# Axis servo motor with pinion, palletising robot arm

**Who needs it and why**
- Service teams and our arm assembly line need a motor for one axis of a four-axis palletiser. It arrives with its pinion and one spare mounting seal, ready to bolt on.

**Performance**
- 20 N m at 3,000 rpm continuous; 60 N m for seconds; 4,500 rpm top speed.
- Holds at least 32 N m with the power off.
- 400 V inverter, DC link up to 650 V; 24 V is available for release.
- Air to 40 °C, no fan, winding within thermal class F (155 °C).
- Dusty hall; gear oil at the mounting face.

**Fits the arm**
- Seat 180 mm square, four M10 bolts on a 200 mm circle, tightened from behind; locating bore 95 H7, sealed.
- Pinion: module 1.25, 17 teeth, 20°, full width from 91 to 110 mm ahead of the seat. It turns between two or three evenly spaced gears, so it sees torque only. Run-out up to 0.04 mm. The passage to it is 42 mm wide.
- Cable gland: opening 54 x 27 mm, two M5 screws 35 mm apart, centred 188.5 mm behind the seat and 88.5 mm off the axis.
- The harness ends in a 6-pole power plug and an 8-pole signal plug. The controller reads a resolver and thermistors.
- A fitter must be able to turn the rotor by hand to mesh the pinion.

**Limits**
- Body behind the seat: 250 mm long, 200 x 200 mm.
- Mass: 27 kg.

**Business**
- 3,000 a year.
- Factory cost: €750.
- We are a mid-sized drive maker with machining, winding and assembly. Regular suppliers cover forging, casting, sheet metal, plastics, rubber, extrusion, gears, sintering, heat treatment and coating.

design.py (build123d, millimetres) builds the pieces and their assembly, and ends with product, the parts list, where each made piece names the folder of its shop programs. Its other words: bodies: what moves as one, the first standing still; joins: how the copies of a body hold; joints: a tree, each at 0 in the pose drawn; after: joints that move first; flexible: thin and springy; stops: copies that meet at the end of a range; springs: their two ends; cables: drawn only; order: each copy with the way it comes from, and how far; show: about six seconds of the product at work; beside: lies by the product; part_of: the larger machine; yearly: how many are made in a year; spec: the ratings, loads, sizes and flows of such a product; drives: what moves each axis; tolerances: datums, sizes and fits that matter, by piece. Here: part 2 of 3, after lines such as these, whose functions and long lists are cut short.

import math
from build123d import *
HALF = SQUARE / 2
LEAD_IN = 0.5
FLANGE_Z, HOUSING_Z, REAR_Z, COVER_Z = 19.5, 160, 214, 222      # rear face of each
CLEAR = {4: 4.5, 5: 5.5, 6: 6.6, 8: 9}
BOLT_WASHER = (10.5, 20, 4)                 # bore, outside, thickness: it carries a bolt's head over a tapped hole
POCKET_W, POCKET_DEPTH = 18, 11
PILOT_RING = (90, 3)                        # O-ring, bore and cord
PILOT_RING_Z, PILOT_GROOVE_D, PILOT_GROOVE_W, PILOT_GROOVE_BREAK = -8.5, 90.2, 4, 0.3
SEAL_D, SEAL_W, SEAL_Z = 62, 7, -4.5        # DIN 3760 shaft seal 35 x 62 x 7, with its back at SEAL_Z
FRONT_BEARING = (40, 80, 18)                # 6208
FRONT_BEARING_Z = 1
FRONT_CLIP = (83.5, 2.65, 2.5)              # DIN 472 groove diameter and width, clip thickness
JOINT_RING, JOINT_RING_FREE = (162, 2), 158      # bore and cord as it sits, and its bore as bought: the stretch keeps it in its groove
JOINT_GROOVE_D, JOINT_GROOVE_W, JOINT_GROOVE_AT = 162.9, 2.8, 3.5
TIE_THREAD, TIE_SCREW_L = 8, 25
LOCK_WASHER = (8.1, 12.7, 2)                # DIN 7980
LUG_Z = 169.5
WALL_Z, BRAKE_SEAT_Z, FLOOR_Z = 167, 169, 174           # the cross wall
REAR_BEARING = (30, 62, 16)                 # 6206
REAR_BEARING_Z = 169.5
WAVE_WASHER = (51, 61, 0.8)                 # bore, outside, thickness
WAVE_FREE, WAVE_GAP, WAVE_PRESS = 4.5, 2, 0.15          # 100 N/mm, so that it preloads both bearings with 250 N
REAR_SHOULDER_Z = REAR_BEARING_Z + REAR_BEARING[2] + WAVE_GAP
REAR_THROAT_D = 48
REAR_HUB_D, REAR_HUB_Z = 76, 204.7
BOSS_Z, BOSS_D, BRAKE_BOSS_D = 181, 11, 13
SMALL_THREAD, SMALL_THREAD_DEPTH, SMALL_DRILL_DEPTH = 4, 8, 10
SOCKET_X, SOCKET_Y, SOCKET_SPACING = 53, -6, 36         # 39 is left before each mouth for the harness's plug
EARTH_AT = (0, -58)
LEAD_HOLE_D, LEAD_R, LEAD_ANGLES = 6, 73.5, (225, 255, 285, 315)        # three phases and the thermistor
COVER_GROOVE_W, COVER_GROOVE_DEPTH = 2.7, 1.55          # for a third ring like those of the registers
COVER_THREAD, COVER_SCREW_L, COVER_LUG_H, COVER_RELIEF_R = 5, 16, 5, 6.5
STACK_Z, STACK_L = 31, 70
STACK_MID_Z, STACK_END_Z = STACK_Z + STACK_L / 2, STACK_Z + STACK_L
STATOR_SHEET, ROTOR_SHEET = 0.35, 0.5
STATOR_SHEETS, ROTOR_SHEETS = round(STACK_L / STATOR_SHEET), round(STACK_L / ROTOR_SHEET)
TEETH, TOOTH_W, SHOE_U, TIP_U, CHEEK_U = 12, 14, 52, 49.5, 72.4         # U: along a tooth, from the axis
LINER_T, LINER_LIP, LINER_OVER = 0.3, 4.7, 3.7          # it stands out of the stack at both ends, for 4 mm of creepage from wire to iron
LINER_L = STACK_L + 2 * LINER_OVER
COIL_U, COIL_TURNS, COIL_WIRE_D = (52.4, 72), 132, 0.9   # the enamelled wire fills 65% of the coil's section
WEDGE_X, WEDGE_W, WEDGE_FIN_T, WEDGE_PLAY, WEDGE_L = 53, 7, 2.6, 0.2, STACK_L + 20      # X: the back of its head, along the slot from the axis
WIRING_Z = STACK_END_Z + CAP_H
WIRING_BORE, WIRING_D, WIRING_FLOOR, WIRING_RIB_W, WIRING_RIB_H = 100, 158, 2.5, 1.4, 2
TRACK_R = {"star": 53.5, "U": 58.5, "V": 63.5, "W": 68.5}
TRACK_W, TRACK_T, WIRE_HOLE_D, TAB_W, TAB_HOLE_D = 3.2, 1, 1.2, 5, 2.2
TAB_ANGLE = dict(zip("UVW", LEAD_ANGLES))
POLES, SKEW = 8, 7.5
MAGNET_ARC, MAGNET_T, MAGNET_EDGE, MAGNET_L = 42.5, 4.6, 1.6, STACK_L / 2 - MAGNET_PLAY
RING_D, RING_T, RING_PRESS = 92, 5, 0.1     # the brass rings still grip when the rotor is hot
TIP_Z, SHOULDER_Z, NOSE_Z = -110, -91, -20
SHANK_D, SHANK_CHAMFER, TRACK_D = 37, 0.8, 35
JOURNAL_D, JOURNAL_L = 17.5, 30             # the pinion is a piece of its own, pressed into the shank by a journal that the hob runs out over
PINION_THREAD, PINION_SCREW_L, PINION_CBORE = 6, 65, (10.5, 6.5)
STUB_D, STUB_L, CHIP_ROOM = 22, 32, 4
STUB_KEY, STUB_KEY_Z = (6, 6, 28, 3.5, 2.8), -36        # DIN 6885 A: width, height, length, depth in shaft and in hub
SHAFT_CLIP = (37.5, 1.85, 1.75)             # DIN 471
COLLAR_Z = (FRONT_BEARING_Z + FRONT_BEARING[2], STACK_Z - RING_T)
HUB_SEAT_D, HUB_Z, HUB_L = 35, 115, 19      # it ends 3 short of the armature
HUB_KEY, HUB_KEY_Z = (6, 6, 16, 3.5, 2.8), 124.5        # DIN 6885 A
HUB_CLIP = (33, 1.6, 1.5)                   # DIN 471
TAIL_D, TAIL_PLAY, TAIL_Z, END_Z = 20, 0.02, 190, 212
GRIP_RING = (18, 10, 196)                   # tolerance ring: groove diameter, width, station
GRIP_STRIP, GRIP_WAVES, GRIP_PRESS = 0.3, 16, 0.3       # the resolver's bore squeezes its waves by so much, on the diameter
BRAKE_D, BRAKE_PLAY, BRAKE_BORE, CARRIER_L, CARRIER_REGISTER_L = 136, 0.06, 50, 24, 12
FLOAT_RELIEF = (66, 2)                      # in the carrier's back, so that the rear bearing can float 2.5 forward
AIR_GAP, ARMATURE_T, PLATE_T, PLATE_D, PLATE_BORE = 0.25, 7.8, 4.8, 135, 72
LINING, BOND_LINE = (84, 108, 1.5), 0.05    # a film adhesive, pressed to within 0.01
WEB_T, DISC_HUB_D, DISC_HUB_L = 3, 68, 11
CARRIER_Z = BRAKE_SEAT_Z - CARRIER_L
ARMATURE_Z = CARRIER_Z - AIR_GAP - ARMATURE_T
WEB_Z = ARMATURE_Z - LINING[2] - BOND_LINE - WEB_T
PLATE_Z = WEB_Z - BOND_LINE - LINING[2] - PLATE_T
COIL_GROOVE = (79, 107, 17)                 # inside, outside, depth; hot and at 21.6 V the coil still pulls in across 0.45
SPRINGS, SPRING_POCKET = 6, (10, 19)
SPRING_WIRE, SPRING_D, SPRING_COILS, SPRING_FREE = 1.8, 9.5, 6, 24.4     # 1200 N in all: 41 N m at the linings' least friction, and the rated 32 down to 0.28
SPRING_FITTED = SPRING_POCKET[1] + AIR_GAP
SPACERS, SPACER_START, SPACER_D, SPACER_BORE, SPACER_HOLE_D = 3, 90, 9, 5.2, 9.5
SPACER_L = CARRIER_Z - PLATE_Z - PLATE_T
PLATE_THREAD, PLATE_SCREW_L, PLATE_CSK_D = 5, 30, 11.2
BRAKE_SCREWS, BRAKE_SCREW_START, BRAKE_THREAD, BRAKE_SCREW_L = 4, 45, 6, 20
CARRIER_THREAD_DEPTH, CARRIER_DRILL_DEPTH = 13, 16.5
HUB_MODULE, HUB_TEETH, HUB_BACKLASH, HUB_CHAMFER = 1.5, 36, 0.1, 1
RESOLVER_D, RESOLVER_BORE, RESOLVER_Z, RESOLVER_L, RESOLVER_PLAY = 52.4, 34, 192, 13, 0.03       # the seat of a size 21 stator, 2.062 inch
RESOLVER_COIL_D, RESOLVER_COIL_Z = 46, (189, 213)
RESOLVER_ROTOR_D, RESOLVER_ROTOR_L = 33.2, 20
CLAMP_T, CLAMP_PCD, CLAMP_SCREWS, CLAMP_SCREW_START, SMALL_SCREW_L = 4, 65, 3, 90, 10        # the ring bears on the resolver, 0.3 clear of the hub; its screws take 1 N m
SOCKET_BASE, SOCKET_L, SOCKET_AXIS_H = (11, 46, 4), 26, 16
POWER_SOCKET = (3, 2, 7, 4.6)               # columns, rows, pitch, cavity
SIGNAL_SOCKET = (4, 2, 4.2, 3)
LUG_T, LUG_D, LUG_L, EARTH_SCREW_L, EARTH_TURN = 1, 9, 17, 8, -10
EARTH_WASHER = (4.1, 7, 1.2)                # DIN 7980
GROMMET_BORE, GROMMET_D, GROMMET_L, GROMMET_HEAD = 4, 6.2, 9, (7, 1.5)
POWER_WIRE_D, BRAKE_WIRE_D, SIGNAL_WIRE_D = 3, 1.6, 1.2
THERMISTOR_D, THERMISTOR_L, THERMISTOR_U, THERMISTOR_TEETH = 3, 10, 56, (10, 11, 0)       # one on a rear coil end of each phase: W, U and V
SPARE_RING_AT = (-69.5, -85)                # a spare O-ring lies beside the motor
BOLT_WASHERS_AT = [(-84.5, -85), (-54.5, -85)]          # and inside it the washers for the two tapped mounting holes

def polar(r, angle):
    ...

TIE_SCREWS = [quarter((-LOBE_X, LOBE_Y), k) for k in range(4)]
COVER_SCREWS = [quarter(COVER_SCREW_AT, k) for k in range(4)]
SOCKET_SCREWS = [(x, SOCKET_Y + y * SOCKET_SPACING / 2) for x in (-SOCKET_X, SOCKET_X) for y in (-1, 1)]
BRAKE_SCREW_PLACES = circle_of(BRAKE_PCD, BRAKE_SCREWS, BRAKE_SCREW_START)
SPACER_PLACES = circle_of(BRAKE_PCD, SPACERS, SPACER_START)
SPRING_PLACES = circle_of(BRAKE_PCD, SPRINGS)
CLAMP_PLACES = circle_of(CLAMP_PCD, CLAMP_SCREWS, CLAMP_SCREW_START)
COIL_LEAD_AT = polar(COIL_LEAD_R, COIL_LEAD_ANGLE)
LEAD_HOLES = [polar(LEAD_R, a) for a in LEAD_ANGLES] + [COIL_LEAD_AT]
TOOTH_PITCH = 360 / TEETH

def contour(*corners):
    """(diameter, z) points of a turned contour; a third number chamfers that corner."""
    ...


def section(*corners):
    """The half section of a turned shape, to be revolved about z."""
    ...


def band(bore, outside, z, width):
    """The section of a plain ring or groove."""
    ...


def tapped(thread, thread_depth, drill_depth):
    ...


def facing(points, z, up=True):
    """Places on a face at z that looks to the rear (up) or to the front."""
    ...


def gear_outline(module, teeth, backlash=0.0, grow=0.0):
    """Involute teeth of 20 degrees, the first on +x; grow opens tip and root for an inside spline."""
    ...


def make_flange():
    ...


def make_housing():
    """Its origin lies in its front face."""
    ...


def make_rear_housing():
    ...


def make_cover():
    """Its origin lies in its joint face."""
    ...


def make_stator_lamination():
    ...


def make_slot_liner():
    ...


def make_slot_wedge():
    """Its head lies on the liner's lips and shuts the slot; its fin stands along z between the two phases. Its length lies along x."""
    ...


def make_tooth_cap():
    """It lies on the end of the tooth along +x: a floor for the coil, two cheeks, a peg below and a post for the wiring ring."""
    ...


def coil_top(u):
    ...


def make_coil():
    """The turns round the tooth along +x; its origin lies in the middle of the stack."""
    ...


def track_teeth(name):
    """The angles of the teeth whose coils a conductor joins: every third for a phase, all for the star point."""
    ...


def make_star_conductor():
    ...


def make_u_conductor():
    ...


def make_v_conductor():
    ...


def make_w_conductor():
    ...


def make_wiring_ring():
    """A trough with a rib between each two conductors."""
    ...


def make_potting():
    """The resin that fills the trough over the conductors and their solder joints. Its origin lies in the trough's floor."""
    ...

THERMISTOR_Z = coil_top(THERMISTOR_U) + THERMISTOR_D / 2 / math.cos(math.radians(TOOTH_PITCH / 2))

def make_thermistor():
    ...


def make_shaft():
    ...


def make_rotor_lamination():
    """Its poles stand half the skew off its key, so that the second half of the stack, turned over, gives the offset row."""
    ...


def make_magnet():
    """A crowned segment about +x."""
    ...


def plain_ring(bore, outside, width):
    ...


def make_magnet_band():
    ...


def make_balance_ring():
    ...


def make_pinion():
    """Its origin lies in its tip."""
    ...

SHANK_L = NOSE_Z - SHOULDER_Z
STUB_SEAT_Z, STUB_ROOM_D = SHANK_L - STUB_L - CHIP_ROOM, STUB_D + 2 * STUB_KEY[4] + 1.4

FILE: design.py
def make_pinion_shank():
    """Its origin lies in its front shoulder. The keyway's slotting tool runs out in a groove."""
    with BuildPart() as shank:
        revolve(section((SHANK_D, 0, SHANK_CHAMFER), (SHANK_D, SHANK_L, SHANK_CHAMFER), (STUB_D, SHANK_L, LEAD_IN), (STUB_D, STUB_SEAT_Z), (JOURNAL_D, STUB_SEAT_Z),
                        (JOURNAL_D, 0, LEAD_IN)), Axis.Z)
        revolve(band(JOURNAL_D, STUB_ROOM_D, STUB_SEAT_Z, CHIP_ROOM), Axis.Z, mode=Mode.SUBTRACT)
        with Locations((0, 0, STUB_SEAT_Z)):
            Box(STUB_D / 2 + STUB_KEY[4], STUB_KEY[0], STUB_L + CHIP_ROOM, align=(Align.MIN, Align.CENTER, Align.MIN), mode=Mode.SUBTRACT)
    return shank.part


# ---------------------------------------------------------------- brake
CARRIER_D, CARRIER_STEP_Z = BRAKE_D - BRAKE_PLAY, CARRIER_L - CARRIER_REGISTER_L
CARRIER_BORE = contour((CARRIER_D, CARRIER_L), (FLOAT_RELIEF[0], CARRIER_L, LEAD_IN), (FLOAT_RELIEF[0], CARRIER_L - FLOAT_RELIEF[1]),
                       (BRAKE_BORE, CARRIER_L - FLOAT_RELIEF[1], LEAD_IN), (BRAKE_BORE, 0))[1:-1]


def make_coil_carrier():
    """Its origin lies in its pole face."""
    with BuildPart() as carrier:
        revolve(section((BRAKE_BORE, 0, LEAD_IN), (PLATE_D, 0, LEAD_IN), (PLATE_D, CARRIER_STEP_Z - 1), (CARRIER_D, CARRIER_STEP_Z), (CARRIER_D, CARRIER_L, LEAD_IN),
                        *CARRIER_BORE), Axis.Z)
        revolve(band(*COIL_GROOVE[:2], 0, COIL_GROOVE[2]), Axis.Z, mode=Mode.SUBTRACT)
        with Locations(*facing(SPRING_PLACES, 0, up=False)):
            Hole(SPRING_POCKET[0] / 2, SPRING_POCKET[1])
        with Locations(*facing(SPACER_PLACES, 0, up=False)):
            add(tapped(PLATE_THREAD, CARRIER_THREAD_DEPTH, CARRIER_DRILL_DEPTH), mode=Mode.SUBTRACT)
        with Locations(*facing(BRAKE_SCREW_PLACES, CARRIER_L)):
            add(tapped(BRAKE_THREAD, CARRIER_THREAD_DEPTH, CARRIER_DRILL_DEPTH), mode=Mode.SUBTRACT)
        with Locations(COIL_LEAD_AT):
            Hole(LEAD_HOLE_D / 2)
    return carrier.part


def make_brake_coil():
    return plain_ring(COIL_GROOVE[0] + 0.4, COIL_GROOVE[1] - 0.4, COIL_GROOVE[2] - 1)


def make_armature():
    with BuildPart() as armature:
        revolve(band(BRAKE_BORE, PLATE_D, 0, ARMATURE_T), Axis.Z)
        with Locations(*SPACER_PLACES):
            Hole(SPACER_HOLE_D / 2)
    return armature.part


def make_brake_plate():
    with BuildPart() as plate:
        revolve(band(PLATE_BORE, PLATE_D, 0, PLATE_T), Axis.Z)
        with Locations(*facing(SPACER_PLACES, 0, up=False)):
            CounterSinkHole(CLEAR[PLATE_THREAD] / 2, PLATE_CSK_D / 2, counter_sink_angle=90)
    return plate.part


def make_spacer():
    return plain_ring(SPACER_BORE, SPACER_D, SPACER_L)


def make_brake_spring():
    return plain_ring(SPRING_D - 2 * SPRING_WIRE, SPRING_D, SPRING_FITTED)


DISC_BORE = HUB_MODULE * (HUB_TEETH - 2.5) + 1


def disc_spline_outline():
    with BuildSketch() as outline:
        add(gear_outline(HUB_MODULE, HUB_TEETH, -HUB_BACKLASH, grow=2 * HUB_BACKLASH))
        Circle(DISC_BORE / 2)
    return outline.sketch


def make_brake_disc():
    """Its origin lies in its rear face; its hub points to the front."""
    with BuildPart() as disc:
        revolve(section((DISC_BORE, 0), (LINING[1], 0), (LINING[1], -WEB_T), (DISC_HUB_D, -WEB_T), (DISC_HUB_D, -DISC_HUB_L, LEAD_IN), (DISC_BORE, -DISC_HUB_L, LEAD_IN)), Axis.Z)
        extrude(disc_spline_outline(), DISC_HUB_L, dir=(0, 0, -1), mode=Mode.SUBTRACT)
    return disc.part


def make_brake_lining():
    return plain_ring(*LINING)


HUB_D = HUB_MODULE * (HUB_TEETH + 2)


def make_brake_hub():
    with BuildPart() as hub:
        revolve(section((HUB_SEAT_D, 0, LEAD_IN), (HUB_D, 0, HUB_CHAMFER), (HUB_D, HUB_L, HUB_CHAMFER), (HUB_SEAT_D, HUB_L, LEAD_IN)), Axis.Z)
        extrude(gear_outline(HUB_MODULE, HUB_TEETH, HUB_BACKLASH), HUB_L, dir=(0, 0, 1), mode=Mode.INTERSECT)
        Box(HUB_SEAT_D / 2 + HUB_KEY[4], HUB_KEY[0], HUB_L, align=(Align.MIN, Align.CENTER, Align.MIN), mode=Mode.SUBTRACT)
    return hub.part


# ---------------------------------------------------------------- resolver and sockets
def make_resolver_clamp():
    with BuildPart() as clamp:
        revolve(band(REAR_THROAT_D, REAR_HUB_D, 0, CLAMP_T), Axis.Z)
        with Locations(*CLAMP_PLACES):
            Hole(CLEAR[SMALL_THREAD] / 2)
    return clamp.part


def make_resolver_stator():
    front, rear = (z - RESOLVER_Z for z in RESOLVER_COIL_Z)
    d = RESOLVER_D - RESOLVER_PLAY
    with BuildPart() as stator:
        revolve(section((RESOLVER_BORE, front), (RESOLVER_COIL_D, front, 1), (RESOLVER_COIL_D, 0), (d, 0, 0.3), (d, RESOLVER_L, 0.3), (RESOLVER_COIL_D, RESOLVER_L),
                        (RESOLVER_COIL_D, rear, 1), (RESOLVER_BORE, rear)), Axis.Z)
    return stator.part


def make_resolver_rotor():
    with BuildPart() as rotor:
        revolve(section((TAIL_D, 0, LEAD_IN), (RESOLVER_ROTOR_D, 0, 1), (RESOLVER_ROTOR_D, RESOLVER_ROTOR_L, 1), (TAIL_D, RESOLVER_ROTOR_L, LEAD_IN)), Axis.Z)
    return rotor.part


def make_tolerance_ring():
    """A split band of corrugated strip, drawn before the resolver's bore squeezes its waves."""
    low, high, step = GRIP_RING[0] / 2 + 0.01, (TAIL_D + GRIP_PRESS) / 2 - GRIP_STRIP, 360 / GRIP_WAVES
    wave = [(r, step * (k + share)) for k in range(GRIP_WAVES) for r, share in ((low, 0.1), (low, 0.2), (high, 0.4), (high, 0.6), (low, 0.8), (low, 0.9))]
    with BuildPart() as ring:
        with BuildSketch(Plane.XY.offset(0.1)):
            Polygon(*[polar(r + GRIP_STRIP, a) for r, a in wave], *[polar(r, a) for r, a in wave[::-1]], align=None)
        extrude(amount=GRIP_RING[1] - 0.2)
    return ring.part


def socket_ways(columns, rows, pitch, _):
    """(x, z) of each contact."""
    return [((c - (columns - 1) / 2) * pitch, SOCKET_AXIS_H + (r - (rows - 1) / 2) * pitch) for r in range(rows) for c in range(columns)]


def socket(columns, rows, pitch, cavity):
    """A keyed socket on a screw foot; its mouth looks along +y, toward the cable port."""
    ways = socket_ways(columns, rows, pitch, cavity)
    with BuildPart() as shell:
        with BuildSketch():
            RectangleRounded(*SOCKET_BASE[:2], 3)
        extrude(amount=SOCKET_BASE[2])
        Box(SOCKET_BASE[0], SOCKET_L, SOCKET_AXIS_H, align=(Align.CENTER, Align.CENTER, Align.MIN))
        with Locations((0, 0, SOCKET_AXIS_H)):
            Box(columns * pitch + 2, SOCKET_L, rows * pitch + 2)
        with Locations((pitch / 2, SOCKET_L / 4, SOCKET_AXIS_H + rows * pitch / 2 + 1)):
            Box(2, SOCKET_L / 2, 3)
        with BuildSketch(Plane.XZ.offset(-SOCKET_L / 2)):
            with Locations(*ways):
                Circle(cavity / 2)
                Circle(cavity / 4, mode=Mode.SUBTRACT)
        extrude(amount=SOCKET_L / 2, mode=Mode.SUBTRACT)
        with Locations((0, -SOCKET_SPACING / 2, SOCKET_BASE[2]), (0, SOCKET_SPACING / 2, SOCKET_BASE[2])):
            Hole(CLEAR[SMALL_THREAD] / 2, SOCKET_BASE[2])
    return shell.part


def make_power_socket():
    return socket(*POWER_SOCKET)


def make_signal_socket():
    return socket(*SIGNAL_SOCKET)


def make_earth_terminal():
    """A ring terminal whose barrel points along -x."""
    with BuildPart() as lug:
        with BuildSketch():
            Circle(LUG_D / 2)
            Rectangle(LUG_L, LUG_D / 2, align=(Align.MAX, Align.CENTER))
        extrude(amount=LUG_T)
        with BuildSketch(Plane.YZ.offset(-LUG_L)):
            with Locations((0, LUG_D / 4 + 0.25)):
                Circle(LUG_D / 4)
        extrude(amount=LUG_L / 2)
        Hole(CLEAR[SMALL_THREAD] / 2 - 0.1)
    return lug.part


# ---------------------------------------------------------------- standard parts
def screw(thread, length, head, socket_af, socket_depth):
    """head: the (diameter, z) corners of its head."""
    with BuildPart() as part:
        revolve(section((0, -length), (thread, -length, thread / 12), *head), Axis.Z)
        with BuildSketch(Plane.XY.offset(head[-1][1])):
            RegularPolygon(socket_af / 2, 6, major_radius=False)
        extrude(amount=-socket_depth, mode=Mode.SUBTRACT)
    return part.part


def make_cap_screw(thread, length):
    """ISO 4762."""
    head, key = {4: (7, 3), 6: (10, 5), 8: (13, 6)}[thread]
    return screw(thread, length, [(thread, 0), (head, 0), (head, thread, thread / 10), (0, thread)], key, 0.55 * thread)


def make_cover_screw():
    """ISO 7380 M5."""
    return screw(COVER_THREAD, COVER_SCREW_L, [(COVER_THREAD, 0), (9.5, 0), (9.5, 0.4), (8.6, 1.1), (6.6, 2.1), (3.8, 2.75), (0, 2.75)], 3, 1.6)


def make_plate_screw():
    """ISO 10642 M5."""
    return screw(PLATE_THREAD, PLATE_SCREW_L, [(PLATE_THREAD, (PLATE_THREAD - PLATE_CSK_D) / 2), (PLATE_CSK_D, 0), (0, 0)], 3, 2.2)


def make_lock_washer(bore, outside, thickness):
    with BuildPart() as washer:
        add(plain_ring(bore, outside, thickness))
        Box(outside, 0.5, 3 * thickness, align=(Align.MIN, Align.CENTER, Align.CENTER), mode=Mode.SUBTRACT)
    return washer.part


def make_bolt_washer():
    return plain_ring(*BOLT_WASHER)


def make_grommet():
    """Its head stands on z = 0, and its sleeve lines the hole below."""
    with BuildPart() as grommet:
        revolve(section((GROMMET_BORE, -GROMMET_L), (GROMMET_D, -GROMMET_L, LEAD_IN), (GROMMET_D, 0), (GROMMET_HEAD[0], 0), GROMMET_HEAD, (GROMMET_BORE, GROMMET_HEAD[1])), Axis.Z)
    return grommet.part


def make_key(width, height, length, *_):
    with BuildPart() as key:
        with BuildSketch(Plane.YZ):
            SlotOverall(length, width, rotation=90)
        extrude(amount=height)
    return key.part


def make_o_ring(bore, cord):
    with BuildPart() as ring:
        Torus((bore + cord) / 2, cord / 2)
    return ring.part


def make_inner_ring(bore, outside, width):
    """With the raceway of its balls."""
    ball = 0.3 * (outside - bore)
    with BuildPart() as ring:
        revolve(section((bore, 0, 0.6), (bore + ball, 0), (bore + ball, width), (bore, width, 0.6)), Axis.Z)
        with Locations((0, 0, width / 2)):
            Torus((bore + outside) / 4, ball / 2, mode=Mode.SUBTRACT)
    return ring.part


def make_outer_ring(bore, outside, width):
    """With its row of balls and both seals."""
    ball = 0.3 * (outside - bore)
    lip, land = bore + ball + 0.1, bore + 0.75 * (outside - bore)
    with BuildPart() as ring:
        revolve(section((lip, 0.6), (land, 0.6), (land, 0), (outside, 0, 0.6), (outside, width, 0.6), (land, width), (land, width - 0.6), (lip, width - 0.6)), Axis.Z)
        with Locations((0, 0, width / 2)):
            Torus((bore + outside) / 4, ball / 2 - 0.05)
    return ring.part


def make_shaft_seal():
    """Its back lies on z = 0, and its sprung lip looks to the oil."""
    with BuildPart() as seal:
        revolve(section((SEAL_D, 0, 0.5), (SEAL_D, -SEAL_W), (SEAL_D - 5, -SEAL_W), (SEAL_D - 5, -2), (TRACK_D + 6, -2), (TRACK_D + 6, 0.5 - SEAL_W), (TRACK_D + 2, 0.5 - SEAL_W),
                        (TRACK_D - 0.3, 2 - SEAL_W), (TRACK_D + 2, -2), (TRACK_D + 2, 0)), Axis.Z)
    return seal.part


def make_circlip(groove_d, _, thickness, depth):
    """DIN 471 on a shaft (depth, its width at the back, is positive) or DIN 472 in a bore (negative)."""
    r, shift = groove_d / 2, depth / 4
    lug_r, lug = r + 0.75 * depth, 0.65 * abs(depth)
    with BuildPart() as clip:
        with BuildSketch():
            if depth > 0:
                with Locations((-shift, 0)):
                    Circle(r + depth - shift)
            else:
                Circle(r)
                with Locations((-shift, 0)):
                    Circle(r + depth - shift, mode=Mode.SUBTRACT)
            eyes = [polar(lug_r, side * math.degrees(1.5 * lug / lug_r)) for side in (-1, 1)]
            with Locations(*eyes):
                Circle(lug)
            if depth > 0:
                Circle(r, mode=Mode.SUBTRACT)
            with Locations(*eyes):
                Circle(1.25, mode=Mode.SUBTRACT)
            Rectangle(groove_d, 1.4 * lug, align=(Align.MIN, Align.CENTER), mode=Mode.SUBTRACT)
        extrude(amount=thickness)
    return clip.part


def make_wave_washer():
    """Three waves, drawn as fitted and a little higher than its gap."""
    bore, outside, thickness = WAVE_WASHER
    swing = (WAVE_GAP + 2 * WAVE_PRESS - thickness) / 2
    rims = [Edge.make_spline([Vector(*polar(d / 2, a), (WAVE_GAP - thickness) / 2 + swing * math.cos(math.radians(3 * a))) for a in range(0, 360, 15)], periodic=True,
                             parameters=list(range(25))) for d in (bore, outside)]
    with BuildPart() as washer:
        extrude(Face.make_surface_from_curves(*rims), thickness, dir=(0, 0, 1))
    return washer.part


# ---------------------------------------------------------------- assembly
MOTOR = Location(Plane((0, 0, HALF), x_dir=(0, 1, 0), z_dir=(1, 0, 0)))
OVER = Rot(180, 0, 0)


def at(z, xy=(0, 0), turn=0):
    return MOTOR * Pos(*xy, z) * Rot(0, 0, turn)


if __name__ == "__main__":
    stator_lamination, rotor_lamination = make_stator_lamination(), make_rotor_lamination()
    liner, wedge, cap, coil, thermistor = make_slot_liner(), make_slot_wedge(), make_tooth_cap(), make_coil(), make_thermistor()
    magnet, balance_ring = make_magnet(), make_balance_ring()
    lining, spacer, spring, plate_screw = make_brake_lining(), make_spacer(), make_brake_spring(), make_plate_screw()
    tie_screw, lock_washer, cover_screw = make_cap_screw(TIE_THREAD, TIE_SCREW_L), make_lock_washer(*LOCK_WASHER), make_cover_screw()
    brake_screw, small_screw = make_cap_screw(BRAKE_THREAD, BRAKE_SCREW_L), make_cap_screw(SMALL_THREAD, SMALL_SCREW_L)
    pilot_ring, joint_ring, grommet = make_o_ring(*PILOT_RING), make_o_ring(*JOINT_RING), make_grommet()
    bolt_washer = make_bolt_washer()
    teeth = [k * TOOTH_PITCH for k in range(TEETH)]
    poles = [k * 360 / POLES for k in range(POLES)]
    sheets = [STACK_Z + k * ROTOR_SHEET for k in range(ROTOR_SHEETS)]
    assembly = Compound(children=[
        at(FLANGE_Z) * make_housing(),  # Main housing-1
        at(0) * make_flange(),  # Front flange-1
        at(HOUSING_Z) * make_rear_housing(),  # Rear housing-1
        at(REAR_Z) * make_cover(),  # Cover-1
        *[at(REAR_Z + COVER_LUG_H, p) * cover_screw for p in COVER_SCREWS],  # Cover screw
        *[at(POCKET_DEPTH, p) * OVER * lock_washer for p in TIE_SCREWS],  # Lock washer
        *[at(LUG_Z, p) * lock_washer for p in TIE_SCREWS],  # Lock washer
        *[at(POCKET_DEPTH - LOCK_WASHER[2], p) * OVER * tie_screw for p in TIE_SCREWS],  # Housing screw
        *[at(LUG_Z + LOCK_WASHER[2], p) * tie_screw for p in TIE_SCREWS],  # Housing screw
        *[at(z) * joint_ring for z in (FLANGE_Z + JOINT_GROOVE_AT, HOUSING_Z - JOINT_GROOVE_AT, REAR_Z + COVER_GROOVE_DEPTH / 2)],  # Housing O-ring
        at(PILOT_RING_Z) * pilot_ring,  # Pilot O-ring-1
        Pos(*SPARE_RING_AT, PILOT_RING[1] / 2) * pilot_ring,  # Pilot O-ring-2
        *[Pos(*p, 0) * bolt_washer for p in BOLT_WASHERS_AT],  # Bolt washer
        at(SEAL_Z) * make_shaft_seal(),  # Shaft seal-1
        at(FRONT_BEARING_Z) * make_outer_ring(*FRONT_BEARING),  # Front bearing outer ring-1
        at(FRONT_BEARING_Z) * make_inner_ring(*FRONT_BEARING),  # Front bearing inner ring-1
        at(COLLAR_Z[0]) * make_circlip(*FRONT_CLIP, -7),  # Bore circlip-1
        at(FRONT_BEARING_Z - SHAFT_CLIP[2]) * make_circlip(*SHAFT_CLIP, 4.4),  # Bearing circlip-1
        at(REAR_BEARING_Z) * make_outer_ring(*REAR_BEARING),  # Rear bearing outer ring-1
        at(REAR_BEARING_Z) * make_inner_ring(*REAR_BEARING),  # Rear bearing inner ring-1
        at(REAR_SHOULDER_Z - WAVE_GAP) * make_wave_washer(),  # Wave washer-1
        *[at(STACK_Z + k * STATOR_SHEET) * stator_lamination for k in range(STATOR_SHEETS)],  # Stator lamination
        *[at(STACK_Z - LINER_OVER, turn=a + TOOTH_PITCH / 2) * liner for a in teeth],  # Slot liner
        *[at(STACK_Z, turn=a) * OVER * cap for a in teeth],  # Tooth cap
        *[at(STACK_END_Z, turn=a) * cap for a in teeth],  # Tooth cap
        *[at(STACK_MID_Z, turn=a) * coil for a in teeth],  # Stator coil
        *[at(STACK_MID_Z, turn=a + TOOTH_PITCH / 2) * Pos(WEDGE_X, 0, 0) * Rot(0, 90, 0) * wedge for a in teeth],  # Slot wedge
        at(WIRING_Z) * make_wiring_ring(),  # Wiring ring-1
        at(WIRING_Z + WIRING_FLOOR) * make_star_conductor(),  # Star conductor-1
        at(WIRING_Z + WIRING_FLOOR) * make_u_conductor(),  # U conductor-1
        at(WIRING_Z + WIRING_FLOOR) * make_v_conductor(),  # V conductor-1
        at(WIRING_Z + WIRING_FLOOR) * make_w_conductor(),  # W conductor-1
        at(WIRING_Z + WIRING_FLOOR) * make_potting(),  # Potting resin-1
        *[at(THERMISTOR_Z, turn=teeth[k]) * Pos(THERMISTOR_U, 0, 0) * Rot(90, 0, 0) * thermistor for k in THERMISTOR_TEETH],  # Thermistor
        at(0) * make_shaft(),  # Rotor shaft-1
        at(STACK_Z) * OVER * balance_ring,  # Balance ring-1
        at(STACK_END_Z + RING_T) * OVER * balance_ring,  # Balance ring-2
        *[at(z) * rotor_lamination for z in sheets[:ROTOR_SHEETS // 2]],  # Rotor lamination
        *[at(z + ROTOR_SHEET) * OVER * rotor_lamination for z in sheets[ROTOR_SHEETS // 2:]],  # Rotor lamination
        *[at(STACK_Z, turn=a + SKEW / 2) * magnet for a in poles],  # Magnet
        *[at(STACK_END_Z - MAGNET_L, turn=a - SKEW / 2) * magnet for a in poles],  # Magnet
        at(STACK_Z) * make_magnet_band(),  # Magnet band-1
        at(STUB_KEY_Z, (STUB_D / 2 - STUB_KEY[3], 0)) * make_key(*STUB_KEY),  # Pinion key-1
        at(SHOULDER_Z) * make_pinion_shank(),  # Pinion shank-1
        at(TIP_Z) * make_pinion(),  # Pinion-1
        at(TIP_Z + PINION_CBORE[1]) * OVER * make_cap_screw(PINION_THREAD, PINION_SCREW_L),  # Pinion screw-1
        at(HUB_KEY_Z, (HUB_SEAT_D / 2 - HUB_KEY[3], 0)) * make_key(*HUB_KEY),  # Hub key-1
        at(HUB_Z) * make_brake_hub(),  # Brake hub-1
        at(HUB_Z + HUB_L) * make_circlip(*HUB_CLIP, 3.9),  # Hub circlip-1
        at(WEB_Z + WEB_T) * make_brake_disc(),  # Brake disc-1
        at(WEB_Z - BOND_LINE) * OVER * lining,  # Brake lining-1
        at(WEB_Z + WEB_T + BOND_LINE) * lining,  # Brake lining-2
        at(CARRIER_Z) * make_coil_carrier(),  # Coil carrier-1
        at(CARRIER_Z + 1) * make_brake_coil(),  # Brake coil-1
        *[at(CARRIER_Z - AIR_GAP, p) * spring for p in SPRING_PLACES],  # Brake spring
        at(ARMATURE_Z) * make_armature(),  # Brake armature-1
        *[at(PLATE_Z + PLATE_T, p) * spacer for p in SPACER_PLACES],  # Brake spacer
        at(PLATE_Z) * make_brake_plate(),  # Brake plate-1
        *[at(PLATE_Z, p) * OVER * plate_screw for p in SPACER_PLACES],  # Plate screw
        *[at(BOSS_Z, p) * brake_screw for p in BRAKE_SCREW_PLACES],  # Brake screw
        at(GRIP_RING[2]) * make_tolerance_ring(),  # Tolerance ring-1
        at(TAIL_Z) * make_resolver_rotor(),  # Resolver rotor-1
        at(RESOLVER_Z) * make_resolver_stator(),  # Resolver stator-1
        at(RESOLVER_Z + RESOLVER_L) * make_resolver_clamp(),  # Resolver clamp-1
        *[at(RESOLVER_Z + RESOLVER_L + CLAMP_T, p) * small_screw for p in CLAMP_PLACES],  # Small screw
        at(BOSS_Z, (-SOCKET_X, SOCKET_Y)) * make_power_socket(),  # Power socket-1
        at(BOSS_Z, (SOCKET_X, SOCKET_Y)) * make_signal_socket(),  # Signal socket-1
        *[at(BOSS_Z + SOCKET_BASE[2], p) * small_screw for p in SOCKET_SCREWS],  # Small screw
        at(BOSS_Z, EARTH_AT, EARTH_TURN) * make_earth_terminal(),  # Earth terminal-1
        at(BOSS_Z + LUG_T, EARTH_AT) * make_lock_washer(*EARTH_WASHER),  # Earth washer-1
        at(BOSS_Z + LUG_T + EARTH_WASHER[2], EARTH_AT) * make_cap_screw(SMALL_THREAD, EARTH_SCREW_L),  # Earth screw-1
        *[at(FLOOR_Z, p) * grommet for p in LEAD_HOLES],  # Lead grommet
    ])


# ---------------------------------------------------------------- product
def copies(name, last, first=1):
    return [f"{name}-{k}" for k in range(first, last + 1)]


def place(x, y, z):
    """A point of the motor, in the product's frame."""
    return [z, x, y + HALF]


def way(x, y, z):
    return [z, x, y]


def made(folder, material, finish, **more):
    return {"folder": folder, "material": material, "finish": finish, **more}


def put(names, come=None, travel=0, **more):
    step = {"put": [names] if isinstance(names, str) else names, **more}
    return {**step, "from": come, "travel": travel} if come else step


def fit(d, z, size, **more):
    """A toleranced diameter about a piece's axis."""
    return {"at": [0, d / 2, z], "size": size, **more}


def level(d, z, band):
    """A face held within plus or minus band of the first datum."""
    return {"at": [0, d / 2, z], "place": band}


def drawing(datums, *features):
    """datums: (diameter, z) of a point on the face that the piece seats on, and of one on its register."""
    return {"general": "ISO 2768-mK", "datums": [[0, d / 2, z] for d, z in datums], "features": list(features)}


def lead(d, colour, *points):
    """A wire through (point, direction) pairs of the motor."""
    return {"d": d, "finish": f"{colour} plastic" if colour != "copper" else colour, "through": [["frame", place(*p), way(*v)] for p, v in points]}


WHITE, FRONT, REAR = "#ecede8 paint", [-1, 0, 0], [1, 0, 0]      # RAL 9003
STATOR, CORE = copies("Stator lamination", STATOR_SHEETS), copies("Rotor lamination", ROTOR_SHEETS)
CONDUCTORS = ["Star conductor-1", "U conductor-1", "V conductor-1", "W conductor-1"]
THERMISTORS = copies("Thermistor", len(THERMISTOR_TEETH))
FRONT_BEARING_NAME, REAR_BEARING_NAME = "ball bearing 6208-2RZ C3, class P5, 40 x 80 x 18, grease for 150 C", "ball bearing 6206-2RZ C3, class P5, 30 x 62 x 16, grease for 150 C"
RESOLVER_NAME = "frameless resolver size 21, 7 V 10 kHz, 7 arcmin"
ALONG, UP = (0, 0, 1), (0, 1, 0)
RELEASED = {"brake": AIR_GAP, "disc": AIR_GAP / 2}      # the coil holds the armature back, and the disc floats on its hub
# At the rated point it loses 200 W in the copper, 70 in the iron, 25 in the brake and 25 at seal and bearings. Its skin and the gearbox under its flange
# take 4.7 W/K or more, so that in air of 40 C the housing stays under 110 C and the winding under 150 C.
RATED_TORQUE, PEAK_TORQUE, RATED_RPM, PEAK_RPM = 20, 60, 3000, 4500      # worked out from the air gap and the winding


def coil_tails():
    """Each coil's start goes to its phase's conductor and its finish to the star point."""
    return [lead(COIL_WIRE_D, "copper", ((*polar(r, a), coil_top(r) - 0.3), ALONG), ((*polar(r, a), WIRING_Z + WIRING_FLOOR + TRACK_T), ALONG))
            for name, r in TRACK_R.items() for a in track_teeth(name)]


def into(side, sizes, contact):
    """The last two points of a wire that ends on a contact in the back of a socket."""
    x, z = socket_ways(*sizes)[contact]
    return [((side * SOCKET_X + x, SOCKET_Y - SOCKET_L / 2 - run, BOSS_Z + z), UP) for run in (7, 0)]

def power_leads():
    """Three phases of 2.5 mm2 from the conductors' tabs, and the earth lead."""
    top = BOSS_Z + socket_ways(*POWER_SOCKET)[-1][1]
    sweeps = {"U": [], "V": [((-38, -56, top), (-0.7, 0.7, 0))], "W": [((0, -66, top), (-1, 0.2, 0)), ((-29, -50, top), (-0.8, 0.6, 0))]}
    phases = [lead(POWER_WIRE_D, colour, *[((*polar(LEAD_R, TAB_ANGLE[name]), z), ALONG) for z in (WIRING_Z + WIRING_FLOOR + TRACK_T, BOSS_Z + 3)],
                   *sweeps[name], *into(-1, POWER_SOCKET, 3 + k)) for k, (name, colour) in enumerate(zip("UVW", ("brown", "black", "grey")))]
    dx, dy = polar(-1, EARTH_TURN)
    barrel = (EARTH_AT[0] + LUG_L * dx, EARTH_AT[1] + LUG_L * dy, BOSS_Z + LUG_D / 4 + 0.25)
    return [*phases, lead(POWER_WIRE_D, "green", (barrel, (dx, dy, 0)), ((-42, -43, BOSS_Z + 11), (-0.85, 0.5, 0.1)), *into(-1, POWER_SOCKET, 0))]


def brake_leads():
    x, y = COIL_LEAD_AT
    return [lead(BRAKE_WIRE_D, colour, *[((x, y + shift, z), ALONG) for z in (CARRIER_Z + COIL_GROOVE[2], BOSS_Z + 3)],
                 ((x - 14, y + 5 + 2 * shift, BOSS_Z + 12.5), (-0.85, 0.5, 0)), *into(-1, POWER_SOCKET, contact))
            for colour, shift, contact in (("red", -1, 1), ("blue", 1, 2))]


def thermistor_leads():
    """The three beads in series, over the coil ends to the hole in the wiring ring, and on to the signal socket."""
    exit_angle, z = LEAD_ANGLES[3], WIRING_Z - SIGNAL_WIRE_D
    w, u, v = (TOOTH_PITCH * k for k in THERMISTOR_TEETH)

    def on_bead(tooth, end, outward, shift=0.0):
        """The point where a wire meets the end (1 or -1) of a bead."""
        (x, y), (dx, dy) = polar(THERMISTOR_U + shift, tooth), polar(end, tooth + 90)
        return ((x + dx * THERMISTOR_L / 2, y + dy * THERMISTOR_L / 2, THERMISTOR_Z), (dx * outward, dy * outward, 0))

    def to_socket(side, contact):
        angle = exit_angle + side
        return [((*polar(LEAD_R - 5, angle), z - 3), (*polar(1, angle), 0)),
                *[((*polar(r, angle), height), ALONG) for r, height in ((LEAD_R + 1, WIRING_Z), (LEAD_R + 1, PLATE_Z), (LEAD_R, BOSS_Z + 3))], *into(1, SIGNAL_SOCKET, contact)]

    back = [((*polar(THERMISTOR_U + 5, a), z), (*polar(1, a - 90), 0)) for a in (u + TOOTH_PITCH / 3, u, u - TOOTH_PITCH / 6)]
    runs = [[on_bead(w, 1, 1, 0.6), *to_socket(-0.5, 3)], [on_bead(w, 1, 1, -0.6), on_bead(u, -1, -1)], [on_bead(u, 1, 1), on_bead(v, -1, -1, -0.6)],
            [on_bead(v, -1, 1, 0.6), *back, *to_socket(0.5, 7)]]
    return [lead(SIGNAL_WIRE_D, "white", *run) for run in runs]


def resolver_leads():
    """Three pairs: excitation, sine and cosine."""
    z, wires = RESOLVER_COIL_Z[1] - 2.3, []
    for k, (colour, contact) in enumerate(zip(("red", "white", "yellow", "blue", "black", "orange"), (2, 6, 1, 5, 0, 4))):
        angle = 282 + 4 * k
        outward = (*polar(1, angle), 0)
        wires.append(lead(SIGNAL_WIRE_D, colour, *[((*polar(r, angle), z), outward) for r in (RESOLVER_COIL_D / 2, REAR_HUB_D / 2)],
                          ((*polar(62 - 2 * k, 308 + k), z - 6), (*polar(1, 25), -0.3)), *into(1, SIGNAL_SOCKET, contact)))
    return wires


product = {
    "name": "Robot axis servo motor with pinion",
    "yearly": 3000,
    "part_of": "palletising robot arm",
    "pieces": {
        "Front flange": made("front_flange", "aluminium A356", WHITE),
        "Main housing": made("main_housing", "aluminium 6063-T6", WHITE),
        "Rear housing": made("rear_housing", "aluminium A356", WHITE),
        "Cover": made("cover", "aluminium A380", WHITE),
        "Stator lamination": made("stator_lamination", "electrical steel M270-35A", "grey steel"),
        "Slot liner": made("slot_liner", "PET", "white plastic", flexible=True),      # class F film, faced with aramid paper on both sides
        "Tooth cap": made("tooth_cap", "PPS-GF40", "black plastic"),
        "Slot wedge": made("slot_wedge", "PPS-GF40", "black plastic"),
        "Wiring ring": made("wiring_ring", "PPS-GF40", "black plastic"),
        "Star conductor": made("star_conductor", "copper", "tin"),
        "U conductor": made("u_conductor", "copper", "tin"),
        "V conductor": made("v_conductor", "copper", "tin"),
        "W conductor": made("w_conductor", "copper", "tin"),
        "Rotor shaft": made("rotor_shaft", "alloy steel 42CrMo4", "steel"),
        "Rotor lamination": made("rotor_lamination", "electrical steel M400-50A", "grey steel"),
        "Balance ring": made("balance_ring", "brass C260", "brass"),
        "Pinion shank": made("pinion_shank", "alloy steel 42CrMo4", "steel"),
        "Pinion": made("pinion", "case-hardening steel 16MnCr5", "blackened steel"),      # its journal is ground true to the pitch circle, but its flanks stay as hardened
        "Brake hub": made("brake_hub", "steel C45", "blackened steel"),
        "Brake disc": made("brake_disc", "aluminium 6061-T6", "aluminium"),
        "Coil carrier": made("coil_carrier", "mild steel S235", "zinc steel"),
        "Brake armature": made("brake_armature", "mild steel S235", "blackened steel"),
        "Brake plate": made("brake_plate", "mild steel S235", "blackened steel"),
        "Brake spacer": made("brake_spacer", "free-cutting steel 11SMnPb30", "blackened steel"),
        "Brake spring": made("brake_spring", "spring steel", "blackened steel"),
        "Resolver clamp": made("resolver_clamp", "mild steel S235", "zinc steel"),
        "Stator coil": {"bought": f"enamelled copper wire {COIL_WIRE_D} mm, class H, motor winding of {COIL_TURNS} turns", "material": "copper", "finish": "copper", "grams": 162},
        "Brake coil": {"bought": "potted brake coil 24 V DC 30 W, for 32 N m", "material": "copper", "finish": "copper", "grams": 430},
        "Brake lining": {"bought": f"organic friction lining ring {LINING[1]} x {LINING[0]} x {LINING[2]}, ground within 0.02, friction 0.35 to 0.45 on steel, for 200 C",
                         "material": "friction material", "finish": "dark brown plastic", "grams": 10},
        "Potting resin": {"bought": "epoxy potting resin, class H, V0", "material": "epoxy resin", "finish": "#5a3a1e plastic", "grams": 45},
        # magnetised after bonding, north and south by turns
        "Magnet": {"bought": f"sintered NdFeB segment magnet N38UH, nickel plated, {MAGNET_L} long within 0.05", "material": "NdFeB", "finish": "nickel", "grams": 31},
        "Magnet band": {"bought": "glass-fibre banding tape with epoxy", "material": "glass fibre", "finish": "#cfc89a plastic", "grams": 19},
        "Thermistor": {"bought": "PTC thermistor 155 C, bead of a triple set to DIN 44082", "finish": "black plastic", "grams": 0.2},
        "Resolver stator": {"bought": RESOLVER_NAME, "material": "steel", "finish": "steel", "grams": 150},
        "Resolver rotor": {"bought": RESOLVER_NAME, "material": "steel", "finish": "steel", "grams": 75},
        "Tolerance ring": {"bought": "tolerance ring 20 x 10, for a groove of 18", "material": "stainless spring steel 301", "finish": "stainless steel", "flexible": True, "grams": 1.5},
        "Power socket": {"bought": "keyed 6-pole socket connector 690 V 45 A", "material": "PA6-GF30 V0", "finish": "black plastic", "grams": 22},
        "Signal socket": {"bought": "keyed 8-pole socket connector 250 V 5 A", "material": "PA6-GF30 V0", "finish": "black plastic", "grams": 10},
        "Earth terminal": {"bought": "ring terminal M4, 2.5 mm2", "material": "copper", "finish": "tin", "grams": 2},
        "Front bearing outer ring": {"bought": FRONT_BEARING_NAME, "material": "bearing steel 100Cr6", "finish": "steel", "grams": 250},
        "Front bearing inner ring": {"bought": FRONT_BEARING_NAME, "material": "bearing steel 100Cr6", "finish": "steel", "grams": 120},
        "Rear bearing outer ring": {"bought": REAR_BEARING_NAME, "material": "bearing steel 100Cr6", "finish": "steel", "grams": 135},
        "Rear bearing inner ring": {"bought": REAR_BEARING_NAME, "material": "bearing steel 100Cr6", "finish": "steel", "grams": 65},
        "Wave washer": {"bought": f"wave spring washer {WAVE_WASHER[1]} x {WAVE_WASHER[0]} x {WAVE_WASHER[2]}, {WAVE_FREE} high, for a bearing preload of 250 N", "material": "spring steel", "finish": "blackened steel", "flexible": True},
        "Bore circlip": {"bought": "circlip DIN 472 80 x 2.5", "material": "spring steel", "finish": "blackened steel", "flexible": True},
        "Bearing circlip": {"bought": "circlip DIN 471 40 x 1.75", "material": "spring steel", "finish": "blackened steel", "flexible": True},
        "Hub circlip": {"bought": "circlip DIN 471 35 x 1.5", "material": "spring steel", "finish": "blackened steel", "flexible": True},
        "Pinion key": {"bought": "parallel key DIN 6885 A 6 x 6 x 28", "material": "steel C45", "finish": "steel"},
        "Hub key": {"bought": "parallel key DIN 6885 A 6 x 6 x 16", "material": "steel C45", "finish": "steel"},
        "Shaft seal": {"bought": "radial shaft seal DIN 3760 35 x 62 x 7 FKM", "material": "rubber FKM", "finish": "#4a3222 rubber", "grams": 22},
        "Pilot O-ring": {"bought": "ORING 90x3", "material": "rubber FKM", "finish": "black rubber"},
        "Housing O-ring": {"bought": f"O-ring {JOINT_RING_FREE} x {JOINT_RING[1]} FKM, stretched to {JOINT_RING[0]}", "material": "rubber FKM", "finish": "black rubber"},
        "Lock washer": {"bought": "spring lock washer DIN 7980 M8", "material": "spring steel", "finish": WHITE},
        "Earth washer": {"bought": "spring lock washer DIN 7980 M4", "material": "spring steel", "finish": "zinc steel"},
        "Bolt washer": {"bought": f"hardened washer {BOLT_WASHER[1]} x {BOLT_WASHER[0]} x {BOLT_WASHER[2]}, 300 HV", "material": "steel C45", "finish": "zinc steel"},
        "Lead grommet": {"bought": "sleeved silicone grommet for a 6 mm hole, bore 4", "material": "silicone", "finish": "#a8432c rubber"},
        # every screw without a lock washer is set with thread lock
        "Housing screw": {"bought": f"ISO4762 M{TIE_THREAD}x{TIE_SCREW_L}", "finish": WHITE},
        "Cover screw": {"bought": f"ISO7380 M{COVER_THREAD}x{COVER_SCREW_L}"},
        "Pinion screw": {"bought": f"ISO4762 M{PINION_THREAD}x{PINION_SCREW_L}"},      # class 12.9
        "Brake screw": {"bought": f"ISO4762 M{BRAKE_THREAD}x{BRAKE_SCREW_L}"},
        "Plate screw": {"bought": f"ISO10642 M{PLATE_THREAD}x{PLATE_SCREW_L}"},
        "Small screw": {"bought": f"ISO4762 M{SMALL_THREAD}x{SMALL_SCREW_L}"},
        "Earth screw": {"bought": f"ISO4762 M{SMALL_THREAD}x{EARTH_SCREW_L}"},
    },
    "bodies": {
        "frame": ["Main housing-1"],
        "rotor": ["Rotor shaft-1", *copies("Balance ring", 2), *CORE, *copies("Magnet", 2 * POLES), "Magnet band-1", "Pinion key-1", "Pinion shank-1", "Pinion-1", "Pinion screw-1",
                  "Hub key-1", "Brake hub-1", "Hub circlip-1", "Front bearing inner ring-1", "Rear bearing inner ring-1", "Bearing circlip-1", "Tolerance ring-1", "Resolver rotor-1"],
        "disc": ["Brake disc-1", *copies("Brake lining", 2)],
        "armature": ["Brake armature-1"],
    },
    "joins": [
        # both stacks are baked together by the bonding varnish on the strip
        *[[a, b, "glue"] for stack in (STATOR, CORE) for a, b in zip(stack, stack[1:])],
        # the stator is shrunk into the housing, which is heated to 170 C for it
        *[[sheet, "Main housing-1", "press"] for sheet in STATOR],
        # the impregnating resin bonds the wound stator
        *[[liner, STATOR[0], "glue"] for liner in copies("Slot liner", TEETH)],
        *[[cap, STATOR[0 if k < TEETH else -1], "glue"] for k, cap in enumerate(copies("Tooth cap", 2 * TEETH))],
        *[[coil, cap, "glue"] for coil, cap in zip(copies("Stator coil", TEETH), copies("Tooth cap", TEETH))],
        *[[wedge, liner, "glue"] for wedge, liner in zip(copies("Slot wedge", TEETH), copies("Slot liner", TEETH))],
        *[["Wiring ring-1", cap, "glue"] for cap in copies("Tooth cap", 2 * TEETH, TEETH + 1)],
        *[[strip, "Wiring ring-1", "glue"] for strip in CONDUCTORS],
        *[["Potting resin-1", potted, "glue"] for potted in (*CONDUCTORS, "Wiring ring-1")],
        *[[bead, f"Stator coil-{k + 1}", "glue"] for bead, k in zip(THERMISTORS, THERMISTOR_TEETH)],
        *[[ring, "Rotor shaft-1", "press"] for ring in (*copies("Balance ring", 2), "Front bearing inner ring-1", "Rear bearing inner ring-1", "Brake hub-1", "Pinion shank-1")],
        ["Pinion-1", "Pinion shank-1", "press"],
        *[[magnet, CORE[ROTOR_SHEETS // 4 if k < POLES else -ROTOR_SHEETS // 4], "glue"] for k, magnet in enumerate(copies("Magnet", 2 * POLES))],
        *[["Magnet band-1", magnet, "glue"] for magnet in copies("Magnet", 2 * POLES)],
        # retaining compound fills the play of the keyed core, over its whole length, so that it doesn't rock when the torque reverses
        *[[CORE[k], "Rotor shaft-1", "glue"] for k in (0, -1)],
        ["Resolver rotor-1", "Tolerance ring-1", "press"],
        *[[lining, "Brake disc-1", "glue"] for lining in copies("Brake lining", 2)],
        ["Brake coil-1", "Coil carrier-1", "glue"],
        ["Shaft seal-1", "Front flange-1", "press"],
        *[[grommet, "Rear housing-1", "press"] for grommet in copies("Lead grommet", len(LEAD_HOLES))],
    ],
    "joints": [
        {"name": "shaft", "type": "hinge", "on": "frame", "moves": "rotor", "at": place(0, 0, FRONT_BEARING_Z + FRONT_BEARING[2] / 2), "axis": REAR, "after": RELEASED},
        # the brake coil pulls the armature back, and the springs apply it
        {"name": "brake", "type": "slide", "on": "frame", "moves": "armature", "at": place(0, 0, ARMATURE_Z), "axis": REAR, "range": [0, AIR_GAP]},
        {"name": "disc", "type": "slide", "on": "rotor", "moves": "disc", "at": place(0, 0, WEB_Z), "axis": REAR, "range": [0, AIR_GAP], "after": {"brake": AIR_GAP}},
    ],
    "stops": [
        {"joint": "brake", "at": 0, "between": ["Brake armature-1", "Brake lining-2"]},
        {"joint": "brake", "at": AIR_GAP, "between": ["Brake armature-1", "Coil carrier-1"]},
        {"joint": "disc", "at": 0, "between": ["Brake lining-1", "Brake plate-1"]},
        {"joint": "disc", "at": AIR_GAP, "between": ["Brake lining-2", "Brake armature-1"]},
    ],
    "springs": [{"copy": name, "from": ["armature", place(*p, CARRIER_Z - AIR_GAP)], "to": ["frame", place(*p, CARRIER_Z + SPRING_POCKET[1])]}
                for name, p in zip(copies("Brake spring", SPRINGS), SPRING_PLACES)],
    "drives": [{"joint": "shaft", "by": ["Stator coil-1", "Magnet-1"], "rated": RATED_TORQUE, "peak": PEAK_TORQUE, "speed": PEAK_RPM * 6, "brake": True}],
    # The inverter, the stop circuit and the resolver's measurement board are the robot's; its harness comes in by the port and plugs into the two sockets.
    # Motor rail: the inverter's three phases from a 650 V DC link, fused and current limited there, 15.5 A rated at 1.3 N m/A and up to 62 A for the seconds of a peak; power socket,
    # U, V and W leads, conductors, four coils a phase in parallel, star conductor. Tails and leads are soldered into the conductors and potted, and crimped to the sockets' contacts.
    # Earth: power socket, green lead, ring terminal on a screw of its own in the rear housing.
    # Brake rail: 24 V DC, 1.25 A from the controller's brake output; power socket, red and blue leads, brake coil. A stop cuts both rails, and the springs apply the brake.
    # Resolver: 7 V 10 kHz, 50 mA from the measurement board; signal socket, three pairs. Thermistors, in series: the controller's 2.5 V input; signal socket, white pair.
    "cables": [*coil_tails(), *power_leads(), *brake_leads(), *thermistor_leads(), *resolver_leads()],
    "order": [
        {"group": "stator", "steps": [
            put(STATOR[0]), *[put(sheet, REAR, 2) for sheet in STATOR[1:]],
            put(copies("Slot liner", TEETH), REAR, LINER_L + 5),        # each is pinched, and springs open in its slot
            put(copies("Tooth cap", TEETH), FRONT, 10),
            put(copies("Tooth cap", 2 * TEETH, TEETH + 1), REAR, 10),
            put(copies("Stator coil", TEETH), in_place="wound"),
            put(copies("Slot wedge", TEETH), REAR, WEDGE_L + 10),
            put(THERMISTORS, REAR, 10),
            put("Wiring ring-1", REAR, 10),
            put(CONDUCTORS, REAR, 10),          # then soldered, tested and impregnated
            put("Potting resin-1", in_place="poured")]},
        {"group": "core", "steps": [put(CORE[0]), *[put(sheet, REAR, 2) for sheet in CORE[1:]]]},
        {"group": "rotor", "steps": [
            put("Rotor shaft-1"),
            put("Balance ring-1", REAR, 200),       # both rings are heated to 200 C and shrunk on
            put("@core", REAR, 190),
            put("Balance ring-2", REAR, 120),
            *[put(name, way(*polar(1, (k % POLES) * 360 / POLES + (SKEW if k < POLES else -SKEW) / 2), 0), 20) for k, name in enumerate(copies("Magnet", 2 * POLES))],
            put("Magnet band-1", in_place="wound"),
            put(["Pinion key-1", "Hub key-1"], way(1, 0, 0), 50),
            put("Brake hub-1", REAR, 100),
            put("Hub circlip-1", REAR, 85),
            put("Tolerance ring-1", REAR, 25)]},
        {"group": "front end", "steps": [
            put("Front flange-1"),
            put(["Front bearing outer ring-1", "Front bearing inner ring-1"], REAR, 35),
            put("Bore circlip-1", REAR, 15),
            put("Housing O-ring-1", REAR, 10)]},
        {"group": "housing", "steps": [put("Main housing-1"), put("@stator", FRONT, 110)]},     # once it is cold, both registers are finish-turned true to the stator's bore
        {"group": "disc", "steps": [put("Brake disc-1"), put("Brake lining-1", FRONT, 15), put("Brake lining-2", REAR, 10)]},
        {"group": "brake", "steps": [
            put("Coil carrier-1"),
            put("Brake coil-1", FRONT, 25),
            put(copies("Brake spring", SPRINGS), FRONT, 25),
            put("Brake armature-1", FRONT, 15),
            put(copies("Brake spacer", SPACERS), FRONT, 15),
            put("@disc", FRONT, 15),
            put("Brake plate-1", FRONT, 15),
            put(copies("Plate screw", SPACERS), FRONT, 35)]},       # a stepped mandrel centres the disc in the carrier while they clamp it; then the air gap is gauged
        {"group": "rear end", "steps": [put("Rear housing-1"), put("Wave washer-1", FRONT, 40), put("Housing O-ring-2", FRONT, 10)]},
        {"group": "cover", "steps": [put("Cover-1"), put("Housing O-ring-3", FRONT, 10)]},
        {"group": "pinion", "steps": [put("Pinion shank-1"), put("Pinion-1", FRONT, 35)]},
        # The motor is built round its rotor, whose shaft stands on the press's anvil, so that no press force passes through a bearing's balls or the brake.
        put("@rotor"),      # nose up, on the shaft's tail
        put("@front end", FRONT, 85),       # pressed by the bearing's inner ring, with a sleeve through the throat
        put("Bearing circlip-1", FRONT, 55),
        put("Shaft seal-1", FRONT, 50),     # over a tapered sleeve, while a fork backs the flange
        put("@pinion", FRONT, 40),
        put("Pinion screw-1", FRONT, 85),
        # turned over, it stands on the shank's shoulder in a cup that clears the teeth
        put("@housing", REAR, 200),     # lowered on guide rods, with a centre in the shaft's tail against the magnets' pull
        put(copies("Lock washer", 4), FRONT, 15),
        put(copies("Housing screw", 4), FRONT, 40),
        put("@brake", REAR, 100),       # applied, and by hand: it is turned until its disc slides onto the hub, and hangs there
        put(["Rear bearing outer ring-1", "Rear bearing inner ring-1"], REAR, 50),      # pressed by its inner ring, against the cup under the shank
        put("@rear end", REAR, 70),     # the leads are threaded first; it slides over the bearing, on two guide studs in the brake's threads
        put(copies("Lock washer", 8, 5), REAR, 50),
